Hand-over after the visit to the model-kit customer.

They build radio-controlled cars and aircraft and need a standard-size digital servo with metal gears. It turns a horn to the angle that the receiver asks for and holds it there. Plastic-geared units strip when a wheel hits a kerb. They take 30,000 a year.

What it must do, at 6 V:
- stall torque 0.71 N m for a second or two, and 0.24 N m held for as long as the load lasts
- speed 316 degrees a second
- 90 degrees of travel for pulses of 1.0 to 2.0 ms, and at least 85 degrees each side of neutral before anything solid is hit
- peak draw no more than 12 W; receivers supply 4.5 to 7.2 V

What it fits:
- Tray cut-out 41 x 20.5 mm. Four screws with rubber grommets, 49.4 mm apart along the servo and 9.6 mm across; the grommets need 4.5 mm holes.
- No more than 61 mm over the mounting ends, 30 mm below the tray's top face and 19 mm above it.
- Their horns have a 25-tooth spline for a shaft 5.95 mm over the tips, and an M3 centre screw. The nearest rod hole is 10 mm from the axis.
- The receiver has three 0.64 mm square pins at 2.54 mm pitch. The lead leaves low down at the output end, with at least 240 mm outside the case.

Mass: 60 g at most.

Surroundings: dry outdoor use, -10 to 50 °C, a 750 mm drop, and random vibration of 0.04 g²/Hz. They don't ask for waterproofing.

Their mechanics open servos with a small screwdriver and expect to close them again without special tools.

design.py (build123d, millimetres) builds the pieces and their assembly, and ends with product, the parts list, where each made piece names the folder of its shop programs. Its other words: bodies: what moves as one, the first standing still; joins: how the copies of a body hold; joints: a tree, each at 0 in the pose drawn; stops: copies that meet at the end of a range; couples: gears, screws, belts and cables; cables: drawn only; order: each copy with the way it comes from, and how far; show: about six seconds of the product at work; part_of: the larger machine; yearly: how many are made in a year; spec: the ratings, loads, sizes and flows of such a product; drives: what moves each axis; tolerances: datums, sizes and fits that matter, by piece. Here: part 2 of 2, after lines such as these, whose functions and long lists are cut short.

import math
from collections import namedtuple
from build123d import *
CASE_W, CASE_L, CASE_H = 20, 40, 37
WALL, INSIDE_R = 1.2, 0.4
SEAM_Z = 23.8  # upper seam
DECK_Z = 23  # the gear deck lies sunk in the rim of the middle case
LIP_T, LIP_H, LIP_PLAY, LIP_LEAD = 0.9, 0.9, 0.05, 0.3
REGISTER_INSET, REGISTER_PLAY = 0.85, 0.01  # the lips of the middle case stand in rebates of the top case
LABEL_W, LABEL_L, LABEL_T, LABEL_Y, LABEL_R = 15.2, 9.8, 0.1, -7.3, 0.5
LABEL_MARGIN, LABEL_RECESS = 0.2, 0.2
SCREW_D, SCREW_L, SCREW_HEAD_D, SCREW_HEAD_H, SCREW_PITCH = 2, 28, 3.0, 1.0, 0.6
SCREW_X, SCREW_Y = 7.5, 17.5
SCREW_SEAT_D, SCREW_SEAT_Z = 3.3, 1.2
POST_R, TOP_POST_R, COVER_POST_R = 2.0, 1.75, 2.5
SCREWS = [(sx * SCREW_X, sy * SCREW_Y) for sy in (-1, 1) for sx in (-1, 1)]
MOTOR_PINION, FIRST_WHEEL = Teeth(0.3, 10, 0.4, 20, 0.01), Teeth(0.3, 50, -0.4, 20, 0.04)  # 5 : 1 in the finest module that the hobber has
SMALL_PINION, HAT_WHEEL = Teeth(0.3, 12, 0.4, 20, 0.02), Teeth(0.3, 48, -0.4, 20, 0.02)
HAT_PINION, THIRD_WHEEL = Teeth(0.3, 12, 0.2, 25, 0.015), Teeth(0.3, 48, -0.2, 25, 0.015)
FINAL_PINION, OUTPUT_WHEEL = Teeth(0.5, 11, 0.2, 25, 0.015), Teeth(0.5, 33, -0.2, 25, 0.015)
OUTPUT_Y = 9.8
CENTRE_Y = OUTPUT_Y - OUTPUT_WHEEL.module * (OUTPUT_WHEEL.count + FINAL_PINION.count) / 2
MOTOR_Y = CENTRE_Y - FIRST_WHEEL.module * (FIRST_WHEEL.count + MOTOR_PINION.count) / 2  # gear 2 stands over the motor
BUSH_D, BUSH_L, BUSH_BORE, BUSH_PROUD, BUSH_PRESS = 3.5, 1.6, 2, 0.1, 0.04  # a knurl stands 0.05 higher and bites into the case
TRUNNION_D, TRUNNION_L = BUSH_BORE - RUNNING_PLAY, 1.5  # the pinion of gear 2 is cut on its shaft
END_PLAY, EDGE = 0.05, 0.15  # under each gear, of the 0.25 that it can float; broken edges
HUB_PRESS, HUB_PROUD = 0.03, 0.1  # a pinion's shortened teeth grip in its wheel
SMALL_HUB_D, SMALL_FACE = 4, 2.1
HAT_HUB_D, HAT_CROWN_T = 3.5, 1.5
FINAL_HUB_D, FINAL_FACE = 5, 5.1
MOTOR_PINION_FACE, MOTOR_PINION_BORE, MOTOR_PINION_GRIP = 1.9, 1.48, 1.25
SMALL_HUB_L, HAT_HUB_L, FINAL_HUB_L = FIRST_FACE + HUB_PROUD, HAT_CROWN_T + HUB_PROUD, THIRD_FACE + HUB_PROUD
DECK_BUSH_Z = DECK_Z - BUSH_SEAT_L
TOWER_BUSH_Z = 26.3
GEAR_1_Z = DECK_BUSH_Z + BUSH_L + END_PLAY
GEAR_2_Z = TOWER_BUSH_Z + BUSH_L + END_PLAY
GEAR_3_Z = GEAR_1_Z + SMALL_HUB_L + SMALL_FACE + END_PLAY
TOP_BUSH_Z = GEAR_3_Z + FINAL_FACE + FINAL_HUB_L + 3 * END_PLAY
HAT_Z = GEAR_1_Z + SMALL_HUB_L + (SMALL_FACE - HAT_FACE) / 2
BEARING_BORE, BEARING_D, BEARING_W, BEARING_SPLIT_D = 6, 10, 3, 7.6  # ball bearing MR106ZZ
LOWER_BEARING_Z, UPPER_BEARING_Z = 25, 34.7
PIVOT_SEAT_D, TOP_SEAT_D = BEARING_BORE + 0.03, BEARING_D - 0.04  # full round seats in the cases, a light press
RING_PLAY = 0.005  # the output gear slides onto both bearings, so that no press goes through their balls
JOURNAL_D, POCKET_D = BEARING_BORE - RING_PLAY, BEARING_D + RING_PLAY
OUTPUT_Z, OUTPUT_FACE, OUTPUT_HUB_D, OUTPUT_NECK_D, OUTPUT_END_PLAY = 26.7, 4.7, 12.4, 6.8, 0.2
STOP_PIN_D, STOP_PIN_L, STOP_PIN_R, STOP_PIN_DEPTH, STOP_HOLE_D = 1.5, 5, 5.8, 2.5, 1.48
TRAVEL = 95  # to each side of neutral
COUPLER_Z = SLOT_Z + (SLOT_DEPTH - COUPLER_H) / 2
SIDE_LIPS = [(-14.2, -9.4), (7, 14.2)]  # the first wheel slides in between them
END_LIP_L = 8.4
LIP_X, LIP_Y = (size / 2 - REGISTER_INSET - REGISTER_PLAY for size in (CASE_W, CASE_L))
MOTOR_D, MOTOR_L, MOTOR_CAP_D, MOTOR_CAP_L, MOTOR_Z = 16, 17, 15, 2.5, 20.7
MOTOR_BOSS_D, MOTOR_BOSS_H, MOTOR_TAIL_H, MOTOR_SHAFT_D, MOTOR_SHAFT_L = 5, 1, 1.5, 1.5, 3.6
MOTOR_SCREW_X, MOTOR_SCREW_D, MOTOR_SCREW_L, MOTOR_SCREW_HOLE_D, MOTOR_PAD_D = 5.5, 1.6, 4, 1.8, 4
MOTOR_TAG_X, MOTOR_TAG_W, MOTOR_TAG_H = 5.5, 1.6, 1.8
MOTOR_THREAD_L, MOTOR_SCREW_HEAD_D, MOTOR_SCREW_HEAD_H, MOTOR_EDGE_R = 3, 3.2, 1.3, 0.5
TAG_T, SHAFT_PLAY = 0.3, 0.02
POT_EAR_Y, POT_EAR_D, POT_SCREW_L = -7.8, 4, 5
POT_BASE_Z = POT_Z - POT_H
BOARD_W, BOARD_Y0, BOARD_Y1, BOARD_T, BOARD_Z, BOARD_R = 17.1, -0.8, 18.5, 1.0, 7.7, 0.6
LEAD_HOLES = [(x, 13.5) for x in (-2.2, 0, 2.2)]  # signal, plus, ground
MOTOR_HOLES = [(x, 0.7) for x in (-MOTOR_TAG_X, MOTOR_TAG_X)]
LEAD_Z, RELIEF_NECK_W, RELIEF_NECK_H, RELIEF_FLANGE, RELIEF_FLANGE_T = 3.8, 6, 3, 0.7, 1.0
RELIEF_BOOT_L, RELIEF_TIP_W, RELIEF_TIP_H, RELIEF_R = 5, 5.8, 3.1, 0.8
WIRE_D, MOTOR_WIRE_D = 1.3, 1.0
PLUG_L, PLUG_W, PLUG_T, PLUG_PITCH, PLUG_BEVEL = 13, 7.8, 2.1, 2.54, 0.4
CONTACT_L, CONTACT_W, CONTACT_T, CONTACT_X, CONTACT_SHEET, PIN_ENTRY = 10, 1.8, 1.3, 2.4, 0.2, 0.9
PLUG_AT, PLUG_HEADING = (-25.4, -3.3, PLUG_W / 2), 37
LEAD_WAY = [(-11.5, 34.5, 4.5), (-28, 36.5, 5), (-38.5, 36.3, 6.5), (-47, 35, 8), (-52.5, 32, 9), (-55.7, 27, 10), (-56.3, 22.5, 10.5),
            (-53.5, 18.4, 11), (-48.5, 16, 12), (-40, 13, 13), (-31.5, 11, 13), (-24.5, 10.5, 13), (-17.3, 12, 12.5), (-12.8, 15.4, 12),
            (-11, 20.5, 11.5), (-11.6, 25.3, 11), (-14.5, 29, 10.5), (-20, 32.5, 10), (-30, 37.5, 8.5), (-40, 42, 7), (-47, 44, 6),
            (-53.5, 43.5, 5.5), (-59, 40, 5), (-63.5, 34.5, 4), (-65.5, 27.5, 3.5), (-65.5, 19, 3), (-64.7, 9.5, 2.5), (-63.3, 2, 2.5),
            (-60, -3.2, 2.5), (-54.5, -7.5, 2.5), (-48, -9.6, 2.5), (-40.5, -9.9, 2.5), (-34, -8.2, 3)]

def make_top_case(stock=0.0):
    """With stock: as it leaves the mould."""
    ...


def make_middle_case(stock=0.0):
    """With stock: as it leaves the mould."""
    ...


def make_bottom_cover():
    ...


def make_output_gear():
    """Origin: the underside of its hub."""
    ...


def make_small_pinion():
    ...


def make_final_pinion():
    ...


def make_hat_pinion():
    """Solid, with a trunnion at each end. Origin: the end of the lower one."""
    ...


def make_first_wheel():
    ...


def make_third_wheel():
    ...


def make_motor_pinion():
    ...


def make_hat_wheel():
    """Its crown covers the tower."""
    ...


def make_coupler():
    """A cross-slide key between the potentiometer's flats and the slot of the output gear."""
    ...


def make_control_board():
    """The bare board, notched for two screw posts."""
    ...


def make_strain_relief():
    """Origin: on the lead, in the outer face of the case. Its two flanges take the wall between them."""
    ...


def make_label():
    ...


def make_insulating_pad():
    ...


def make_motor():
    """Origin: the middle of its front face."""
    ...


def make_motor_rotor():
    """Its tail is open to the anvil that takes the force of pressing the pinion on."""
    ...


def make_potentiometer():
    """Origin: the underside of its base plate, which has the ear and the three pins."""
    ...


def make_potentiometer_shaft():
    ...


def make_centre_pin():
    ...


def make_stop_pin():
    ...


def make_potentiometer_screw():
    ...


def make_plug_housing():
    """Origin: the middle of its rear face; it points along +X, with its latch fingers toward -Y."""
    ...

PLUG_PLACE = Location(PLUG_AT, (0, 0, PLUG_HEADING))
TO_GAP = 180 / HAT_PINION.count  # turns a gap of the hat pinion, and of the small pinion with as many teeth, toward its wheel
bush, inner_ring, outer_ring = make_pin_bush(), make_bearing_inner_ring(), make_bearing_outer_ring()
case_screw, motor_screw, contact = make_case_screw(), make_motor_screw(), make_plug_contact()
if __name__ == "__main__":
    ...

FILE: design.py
    assembly = Compound(children=[
        Location((0, 0, 0)) * make_middle_case(),  # Middle case-1
        Location((0, 0, 0)) * make_top_case(),  # Top case-1
        Location((0, 0, 0)) * make_bottom_cover(),  # Bottom cover-1
        Location((0, LABEL_Y, CASE_H - LABEL_RECESS)) * make_label(),  # Label-1
        Location((0, 0, WALL)) * make_insulating_pad(),  # Insulating pad-1
        *[Location((x, y, SCREW_SEAT_Z), (180, 0, 0)) * case_screw for x, y in SCREWS],  # Case screw
        Location((0, MOTOR_Y, MOTOR_Z)) * make_motor(),  # Motor-1
        Location((0, MOTOR_Y, MOTOR_Z)) * make_motor_rotor(),  # Motor rotor-1
        *[Location((x, MOTOR_Y, DECK_Z)) * motor_screw for x in (-MOTOR_SCREW_X, MOTOR_SCREW_X)],  # Motor screw, thread lock
        Location((0, MOTOR_Y, MOTOR_Z + MOTOR_SHAFT_L - MOTOR_PINION_GRIP)) * make_motor_pinion(),  # Motor pinion-1
        Location((0, CENTRE_Y, DECK_BUSH_Z)) * bush,  # Pin bush-1
        *[Location((0, y, TOP_BUSH_Z)) * bush for y in (CENTRE_Y, MOTOR_Y)],  # Pin bush
        Location((0, MOTOR_Y, TOWER_BUSH_Z)) * bush,  # Pin bush-4
        Location((0, CENTRE_Y, DECK_BUSH_Z)) * make_centre_pin(),  # Centre pin-1
        Location((0, CENTRE_Y, GEAR_1_Z + HUB_PROUD), (0, 0, -90)) * make_first_wheel(),  # First wheel-1
        Location((0, CENTRE_Y, GEAR_1_Z), (0, 0, TO_GAP)) * make_small_pinion(),  # Small pinion-1
        Location((0, MOTOR_Y, HAT_Z), (0, 0, 90)) * make_hat_wheel(),  # Hat wheel-1
        Location((0, MOTOR_Y, GEAR_2_Z - TRUNNION_L), (0, 0, TO_GAP)) * make_hat_pinion(),  # Hat pinion-1
        Location((0, CENTRE_Y, GEAR_3_Z + FINAL_FACE)) * make_third_wheel(),  # Third wheel-1
        Location((0, CENTRE_Y, GEAR_3_Z + FINAL_FACE + FINAL_HUB_L), (180, 0, 0)) * make_final_pinion(),  # Final pinion-1
        Location((0, OUTPUT_Y, LOWER_BEARING_Z)) * make_output_gear(),  # Output gear-1
        Location((0, OUTPUT_Y + STOP_PIN_R, OUTPUT_Z + OUTPUT_FACE - STOP_PIN_DEPTH)) * make_stop_pin(),  # Stop pin-1
        *[Location((0, OUTPUT_Y, z)) * inner_ring for z in (LOWER_BEARING_Z, UPPER_BEARING_Z)],  # Bearing inner ring
        *[Location((0, OUTPUT_Y, z)) * outer_ring for z in (LOWER_BEARING_Z, UPPER_BEARING_Z)],  # Bearing outer ring
        Location((0, OUTPUT_Y, COUPLER_Z)) * make_coupler(),  # Coupler-1
        Location((0, OUTPUT_Y, POT_BASE_Z)) * make_potentiometer(),  # Potentiometer-1
        Location((0, OUTPUT_Y, POT_BASE_Z)) * make_potentiometer_shaft(),  # Potentiometer shaft-1
        Location((0, OUTPUT_Y + POT_EAR_Y, POT_BASE_Z), (180, 0, 0)) * make_potentiometer_screw(),  # Potentiometer screw-1
        Location((0, 0, BOARD_Z)) * make_control_board(),  # Control board-1
        Location((0, CASE_L / 2 + END_PLAY, LEAD_Z)) * make_strain_relief(),  # Strain relief-1
        PLUG_PLACE * make_plug_housing(),  # Plug housing-1
        *[PLUG_PLACE * Location((CONTACT_X, 0, k * PLUG_PITCH)) * contact for k in (1, 0, -1)],  # Plug contact
    ])


def point(place, direction):
    return ["case", [round(v, 3) for v in place], [round(v, 3) for v in Vector(direction).normalized()]]


def lead_wire(k):
    """Wire k of the ribbon (1 signal, 0 plus, -1 ground): from its hole in the board, through the relief, on edge round the loop, into its contact."""
    x, y = LEAD_HOLES[1 - k]
    flat_x, tip_y = -k * WIRE_D, CASE_L / 2 + RELIEF_BOOT_L
    way = [Vector(-4.5, 32.5, 4.5), *map(Vector, LEAD_WAY), (PLUG_PLACE * Location((-4, 0, 0))).position]
    heading = Vector(1, 0, 0).rotate(Axis.Z, PLUG_HEADING)
    return [
        point((x, y, BOARD_Z), (0, 0, -1)),
        point((flat_x, CASE_L / 2 - WALL - RELIEF_FLANGE_T, LEAD_Z), (0, 1, 0)),
        point((flat_x, tip_y, LEAD_Z), (0, 1, 0)),
        point(Vector(-1.2, 29.5, 4.1) + Vector(-0.6, -0.35, 0.72) * (k * WIRE_D), (-1, 1.7, 0.1)),
        point(way[0] + Vector(0, 0, k * WIRE_D), (-1.7, 1, 0.1)),
        *[point(here + Vector(0, 0, k * WIRE_D), (after - here).normalized() + (here - before).normalized()) for before, here, after in zip(way, way[1:], way[2:])],
        point((PLUG_PLACE * Location((0, 0, k * PLUG_PITCH))).position, heading),
        point((PLUG_PLACE * Location((CONTACT_X, 0, k * PLUG_PITCH))).position, heading),
    ]


def motor_wire(x, y):
    z = MOTOR_Z - MOTOR_L - MOTOR_TAG_H / 2
    return [point((x, y, BOARD_Z), (0, 0, -1)), point((x, y - BOARD_Z + z, z), (0, -1, 0)), point((x, MOTOR_Y + TAG_T / 2, z), (0, -1, 0))]


def hinge(name, moves, y, **more):
    return {"name": name, "type": "hinge", "on": "case", "moves": moves, "at": [0, y, OUTPUT_Z], "axis": [0, 0, 1], **more}


def tapping_thread(length):
    return [{"male": True, "d": SCREW_D, "pitch": -SCREW_PITCH, "from": [0, 0, 0], "to": [0, 0, -length]}]


def register(x, y):
    """The four faces on which the top case is located."""
    along, z = sum(SIDE_LIPS[1]) / 2, SEAM_Z + LIP_LEAD
    return [{"at": at, "place": REGISTER_PLACE} for side in (-1, 1) for at in ([side * x, along, z], [END_LIP_L / 4, side * y, z])]


def hub_band(hub_d, z):
    return {"features": [{"at": [(hub_d + HUB_PRESS) / 2, 0, z], "size": [-HUB_BAND, HUB_BAND]}]}


UP, DOWN = [0, 0, 1], [0, 0, -1]
CASE_FINISH = "#1d1d1f plastic"
MOTOR_NAME = "brushed DC servo motor 16 x 17, shaft 1.5, 6 V, 15000 rpm, 2.7 ohm, stall 7.6 mN m at 2.22 A"
POT_NAME = "servo potentiometer 5k linear, 11 mm, 220 deg, shaft 3 with two flats, long board pins"
BEARING_NAME = "ball bearing MR106ZZ 6 x 10 x 3"
PLUG_NAME = "JR servo plug, 3 ways at 2.54 pitch, with gold-plated crimp contacts, for DC power and signal, 7.2 V 3 A"
SEAT_POSITION, REGISTER_PLACE, HUB_BAND = 0.03, 0.015, 0.005
STALL_TORQUE, RATED_TORQUE, SPEED = 0.71, 0.24, 316  # N m, N m, degrees a second

product = {
    "name": "Digital metal gear servo",
    "yearly": 30000,
    "part_of": "radio-controlled model",
    "pieces": {
        "Middle case": {"folder": "middle_case", "material": "PA6-GF30", "finish": CASE_FINISH},
        "Top case": {"folder": "top_case", "material": "PA6-GF30", "finish": CASE_FINISH},
        "Bottom cover": {"folder": "bottom_cover", "material": "PA6-GF30", "finish": CASE_FINISH},
        "Label": {"folder": "label", "material": "PET", "finish": "white plastic"},
        "Insulating pad": {"folder": "insulating_pad", "material": "PET", "finish": "light grey plastic"},
        "Output gear": {"folder": "output_gear", "material": "brass C360", "finish": "brass"},
        "First wheel": {"folder": "first_wheel", "material": "brass C360", "finish": "brass"},
        "Hat wheel": {"folder": "hat_wheel", "material": "brass C360", "finish": "brass"},
        "Third wheel": {"folder": "third_wheel", "material": "alloy steel 42CrMo4", "finish": "steel"},
        "Small pinion": {"folder": "small_pinion", "material": "alloy steel 42CrMo4", "finish": "steel"},
        "Hat pinion": {"folder": "hat_pinion", "material": "alloy steel 42CrMo4", "finish": "steel"},
        "Final pinion": {"folder": "final_pinion", "material": "alloy steel 42CrMo4", "finish": "steel"},
        "Motor pinion": {"folder": "motor_pinion", "material": "brass C360", "finish": "brass"},
        "Pin bush": {"folder": "pin_bush", "material": "brass C360", "finish": "brass"},
        "Coupler": {"folder": "coupler", "material": "acetal (POM)", "finish": "white plastic"},
        "Control board": {"folder": "control_board", "material": "FR4", "finish": "green plastic"},
        "Strain relief": {"folder": "strain_relief", "material": "TPE", "finish": "black rubber"},
        "Motor": {"bought": MOTOR_NAME, "material": "steel", "finish": "zinc steel", "grams": 12,
                  "threads": [{"male": False, "d": MOTOR_SCREW_D, "pitch": 0.35, "from": [x, 0, 0], "to": [x, 0, -MOTOR_THREAD_L]} for x in (-MOTOR_SCREW_X, MOTOR_SCREW_X)]},
        # Of the rotor only the shaft is drawn; the armature's mass is counted with the can
        "Motor rotor": {"bought": MOTOR_NAME, "material": "steel", "finish": "steel", "grams": 0.3},
        "Potentiometer": {"bought": POT_NAME, "material": "zinc steel", "finish": "zinc steel", "grams": 1.3},
        "Potentiometer shaft": {"bought": POT_NAME, "material": "brass", "finish": "brass", "grams": 0.7},
        # Balls, cage and shields are counted with the two rings
        "Bearing inner ring": {"bought": BEARING_NAME, "material": "bearing steel", "finish": "steel", "grams": 0.3},
        "Bearing outer ring": {"bought": BEARING_NAME, "material": "bearing steel", "finish": "steel", "grams": 0.5},
        "Centre pin": {"bought": "hardened and ground pin 2 x 13.8, needle roller DIN 5402, grade -4 to -6 um", "material": "hardened steel, 60 HRC", "finish": "ground steel", "grams": 0.35},
        "Stop pin": {"bought": "hardened dowel pin 1.5 m6 x 5, steel, ISO 8734", "material": "hardened steel, 60 HRC", "finish": "ground steel", "grams": 0.07},
        "Case screw": {"bought": "thread-forming screw for plastics 2 x 28, small pan head, cross recess", "material": "steel", "finish": "nickel", "grams": 0.6,
                       "threads": tapping_thread(SCREW_L)},
        "Potentiometer screw": {"bought": "thread-forming screw for plastics 2 x 5, small pan head, cross recess", "material": "steel", "finish": "nickel", "grams": 0.15,
                                "threads": tapping_thread(POT_SCREW_L)},
        "Motor screw, thread lock": {"bought": "ISO7045 M1.6x4"},
        "Plug housing": {"bought": PLUG_NAME, "material": "PA6", "finish": CASE_FINISH, "grams": 0.2},
        "Plug contact": {"bought": PLUG_NAME, "material": "phosphor bronze", "finish": "gold", "grams": 0.08},
    },
    "bodies": {
        "case": ["Middle case-1"],
        # The two bearing rings are slide fits on the output gear, and turn with it by friction alone
        "output": ["Output gear-1", "Stop pin-1", "Coupler-1", "Potentiometer shaft-1", "Bearing outer ring-1", "Bearing inner ring-2"],
        "gear 3": ["Final pinion-1", "Third wheel-1"],
        "gear 2": ["Hat pinion-1", "Hat wheel-1"],
        "gear 1": ["Small pinion-1", "First wheel-1"],
        "rotor": ["Motor rotor-1", "Motor pinion-1"],
    },
    "joins": [
        ["Small pinion-1", "First wheel-1", "press"], ["Hat pinion-1", "Hat wheel-1", "press"], ["Final pinion-1", "Third wheel-1", "press"],
        ["Motor rotor-1", "Motor pinion-1", "press"], ["Stop pin-1", "Output gear-1", "press"],
        # Slot and flats carry the potentiometer's torque; the coupler is only pushed onto the flats, and slides in the gear on its greased ribs
        ["Potentiometer shaft-1", "Coupler-1", "press"], ["Potentiometer-1", "Control board-1", "solder"],
        # The bearings are pressed against their shoulders, the bushes on their knurl
        ["Bearing inner ring-1", "Middle case-1", "press"], ["Bearing outer ring-2", "Top case-1", "press"],
        ["Pin bush-1", "Middle case-1", "press"], ["Pin bush-4", "Middle case-1", "press"],
        ["Pin bush-2", "Top case-1", "press"], ["Pin bush-3", "Top case-1", "press"],
        # Both films are self-adhesive
        ["Label-1", "Top case-1", "glue"], ["Insulating pad-1", "Bottom cover-1", "glue"],
    ],
    "joints": [
        hinge("output", "output", OUTPUT_Y, range=[-TRAVEL, TRAVEL]),  # stop to stop; the controller stays within it
        hinge("gear 3", "gear 3", CENTRE_Y), hinge("gear 2", "gear 2", MOTOR_Y), hinge("gear 1", "gear 1", CENTRE_Y), hinge("rotor", "rotor", MOTOR_Y),
    ],
    "stops": [{"joint": "output", "at": at, "between": ["Stop pin-1", "Top case-1"]} for at in (-TRAVEL, TRAVEL)],
    "couples": [
        {"follows": "gear 3", "drive": "output", "ratio": -OUTPUT_WHEEL.count / FINAL_PINION.count, "between": ["Final pinion-1", "Output gear-1"]},
        {"follows": "gear 2", "drive": "gear 3", "ratio": -THIRD_WHEEL.count / HAT_PINION.count, "between": ["Hat pinion-1", "Third wheel-1"]},
        {"follows": "gear 1", "drive": "gear 2", "ratio": -HAT_WHEEL.count / SMALL_PINION.count, "between": ["Small pinion-1", "Hat wheel-1"]},
        {"follows": "rotor", "drive": "gear 1", "ratio": -FIRST_WHEEL.count / MOTOR_PINION.count, "between": ["Motor pinion-1", "First wheel-1"]},
    ],
    "drives": [{"joint": "output", "by": ["Motor-1", "Motor rotor-1"], "rated": RATED_TORQUE, "peak": STALL_TORQUE, "speed": SPEED, "brake": False}],
    # Rail V+: 4.5 to 7.2 V from the receiver, 1.65 A at stall; by the red and brown wires of the lead (26 AWG) to J1.
    # Rail 3V3: regulator U1 on the board, 10 mA, for the controller U2 and the potentiometer.
    # Command pulse: orange wire of the lead, J1, to a timer input of U2.
    # Motor: H-bridge Q1 to Q4 (5 A; coast, forward, reverse, brake; its two halves lock each other out), holes M1, two wires of 26 AWG to its tags.
    # U2 brakes the motor to a stop before it reverses it, and passes through coast for 25 us before each brake or drive.
    # Its comparator chops the current at 1.65 A by the shunt R8, on reversing and on 7.2 V too;
    # after 2 s of stall it cuts the motor back to the rated 0.55 A (0.8 W) until the output moves again.
    # Potentiometer: its three pins stand in holes RV1; its wiper goes to the converter of U2.
    # There is no holding brake and no stop button: cutting the supply removes the drive, and the output can then be turned by hand.
    # The firmware of U2 is no part of this design. It is loaded through pad TP1 on the underside of the seated board,
    # and takes its neutral trim over the orange wire once the case is screwed shut.
    # The lead is one flat ribbon, drawn as its three wires
    "cables": [
        {"d": WIRE_D, "finish": "#f0703c plastic", "through": lead_wire(1)},
        {"d": WIRE_D, "finish": "#c8302a plastic", "through": lead_wire(0)},
        {"d": WIRE_D, "finish": "#3a2a28 plastic", "through": lead_wire(-1)},
        *[{"d": MOTOR_WIRE_D, "finish": f"{colour} plastic", "through": motor_wire(*hole)} for hole, colour in zip(MOTOR_HOLES, ("red", "black"))],
    ],
    # Teeth and pins are greased as they go in; this has no step of its own
    "order": [
        {"put": ["Middle case-1"]},
        {"put": ["Pin bush-1", "Pin bush-4"], "from": UP, "travel": 12},
        # Gears 1 and 3 get their running bore in the reaming jig once wheel and pinion are pressed together
        {"group": "gear 1", "steps": [{"put": ["First wheel-1"]}, {"put": ["Small pinion-1"], "from": UP, "travel": 5}]},
        {"put": ["@gear 1"], "path": [[0, 0, SEAM_Z - DECK_Z], [22, 0, 0]]},
        {"put": ["Centre pin-1"], "from": UP, "travel": 16},
        {"put": ["Bearing outer ring-1", "Bearing inner ring-1"], "from": UP, "travel": 8},
        {"group": "motor", "steps": [{"put": ["Motor-1", "Motor rotor-1"]}, {"put": ["Motor pinion-1"], "from": UP, "travel": 5}]},
        {"put": ["@motor"], "from": DOWN, "travel": 28},
        {"put": [f"Motor screw, thread lock-{k}" for k in (1, 2)], "from": UP, "travel": 20},
        {"put": ["Potentiometer-1", "Potentiometer shaft-1"], "from": DOWN, "travel": 34},
        {"put": ["Potentiometer screw-1"], "from": DOWN, "travel": 24},
        # The coupler goes on in plain view, and is turned square to the case for neutral; an anvil backs the potentiometer until the output gear is on
        {"put": ["Coupler-1"], "from": UP, "travel": 8},
        {"group": "gear 2", "steps": [{"put": ["Hat wheel-1"]}, {"put": ["Hat pinion-1"], "from": UP, "travel": 8}]},
        {"put": ["@gear 2"], "from": UP, "travel": 14},
        {"group": "output", "steps": [{"put": ["Output gear-1"]}, {"put": ["Stop pin-1"], "from": UP, "travel": 15}]},
        {"put": ["@output"], "from": UP, "travel": 14},
        {"group": "gear 3", "steps": [{"put": ["Final pinion-1"]}, {"put": ["Third wheel-1"], "from": UP, "travel": 5}]},
        {"put": ["@gear 3"], "from": UP, "travel": 18},
        {"group": "top", "steps": [
            {"put": ["Top case-1"]},
            {"put": ["Pin bush-2", "Pin bush-3"], "from": DOWN, "travel": 15},
            {"put": ["Bearing outer ring-2", "Bearing inner ring-2"], "from": DOWN, "travel": 16}]},
        {"put": ["@top"], "from": UP, "travel": 22},
        # The board comes with its motor wires and its lead, plug and relief on. Once it is seated,
        # the potentiometer's three pins and the motor's two tags are soldered from below, all in view
        {"put": ["Control board-1"], "from": DOWN, "travel": 10},
        {"put": ["Strain relief-1"], "from": DOWN, "travel": 6},
        {"put": ["Plug housing-1", "Plug contact-1", "Plug contact-2", "Plug contact-3"], "from": UP, "travel": 45},
        {"group": "bottom", "steps": [{"put": ["Bottom cover-1"]}, {"put": ["Insulating pad-1"], "from": UP, "travel": 10}]},
        {"put": ["@bottom"], "from": DOWN, "travel": 10},
        {"put": [f"Case screw-{k}" for k in (1, 2, 3, 4)], "from": DOWN, "travel": 32},
        {"put": ["Label-1"], "from": UP, "travel": 10},
    ],
    "show": [
        {"move": {"output": 90}, "seconds": 1.2},
        {"move": {"output": -90}, "seconds": 1.8},
        {"move": {"output": 45}, "seconds": 1.2},
        {"move": {"output": -45}, "seconds": 0.9},
        {"move": {"output": 0}, "seconds": 0.9},
    ],
    # The seats of bushes and bearings set the gears' centre distances. Each case has them sized in one holding with its half of the register,
    # the middle case about its motor seat. The output gear's two bearing seats are held to slide fits, the pinions' hubs to their press
    "tolerances": {
        "Middle case": {"datums": [[SCREW_X + POST_R - LIP_LEAD, -SCREW_Y, SEAM_Z], [0, MOTOR_Y, MOTOR_Z + MOTOR_BOSS_H / 2], [0, CENTRE_Y, DECK_BUSH_Z + BUSH_L / 2]],
                        "features": [{"at": [0, CENTRE_Y, DECK_BUSH_Z + BUSH_L / 2], "position": SEAT_POSITION},
                                     {"at": [0, MOTOR_Y, TOWER_BUSH_Z + BUSH_L / 2], "position": SEAT_POSITION},
                                     {"at": [PIVOT_SEAT_D / 2, OUTPUT_Y, LOWER_BEARING_Z + BEARING_W / 2], "size": "js7", "position": SEAT_POSITION},
                                     *register(LIP_X, LIP_Y)]},
        "Top case": {"datums": [[SCREW_X + POST_R - LIP_LEAD, -SCREW_Y, SEAM_Z], [TOP_SEAT_D / 2, OUTPUT_Y, UPPER_BEARING_Z + BEARING_W / 2], [0, MOTOR_Y, TOP_BUSH_Z + BUSH_L / 2]],
                     "features": [*[{"at": [0, y, TOP_BUSH_Z + BUSH_L / 2], "position": SEAT_POSITION} for y in (CENTRE_Y, MOTOR_Y)],
                                  {"at": [TOP_SEAT_D / 2, OUTPUT_Y, UPPER_BEARING_Z + BEARING_W / 2], "size": "H7", "position": SEAT_POSITION},
                                  *register(LIP_X + REGISTER_PLAY, LIP_Y + REGISTER_PLAY)]},
        "Small pinion": hub_band(SMALL_HUB_D, SMALL_HUB_L / 2),
        "Hat pinion": hub_band(HAT_HUB_D, TRUNNION_L + HAT_HUB_L / 2),
        "Final pinion": hub_band(FINAL_HUB_D, FINAL_HUB_L / 2),
        "Output gear": {"features": [{"at": [JOURNAL_D / 2, 0, UPPER_BEARING_Z + BEARING_W / 2 - LOWER_BEARING_Z], "size": [-RING_PLAY, RING_PLAY]},
                                     {"at": [POCKET_D / 2, 0, BEARING_W / 2], "size": [-RING_PLAY, 2 * RING_PLAY]}]},
    },
    "spec": {
        "grams": 49, "volts": 6, "watts": 12,  # the peak with brief overshoot; 9.9 W at stall
        "celsius": [-10, 50], "drop_mm": 750, "g2_per_hz": 0.04,
        "mates": [["Output gear-1", "M3"]],
        "loads": [{"joint": "output", "newton_metres": STALL_TORQUE}],
    },
}
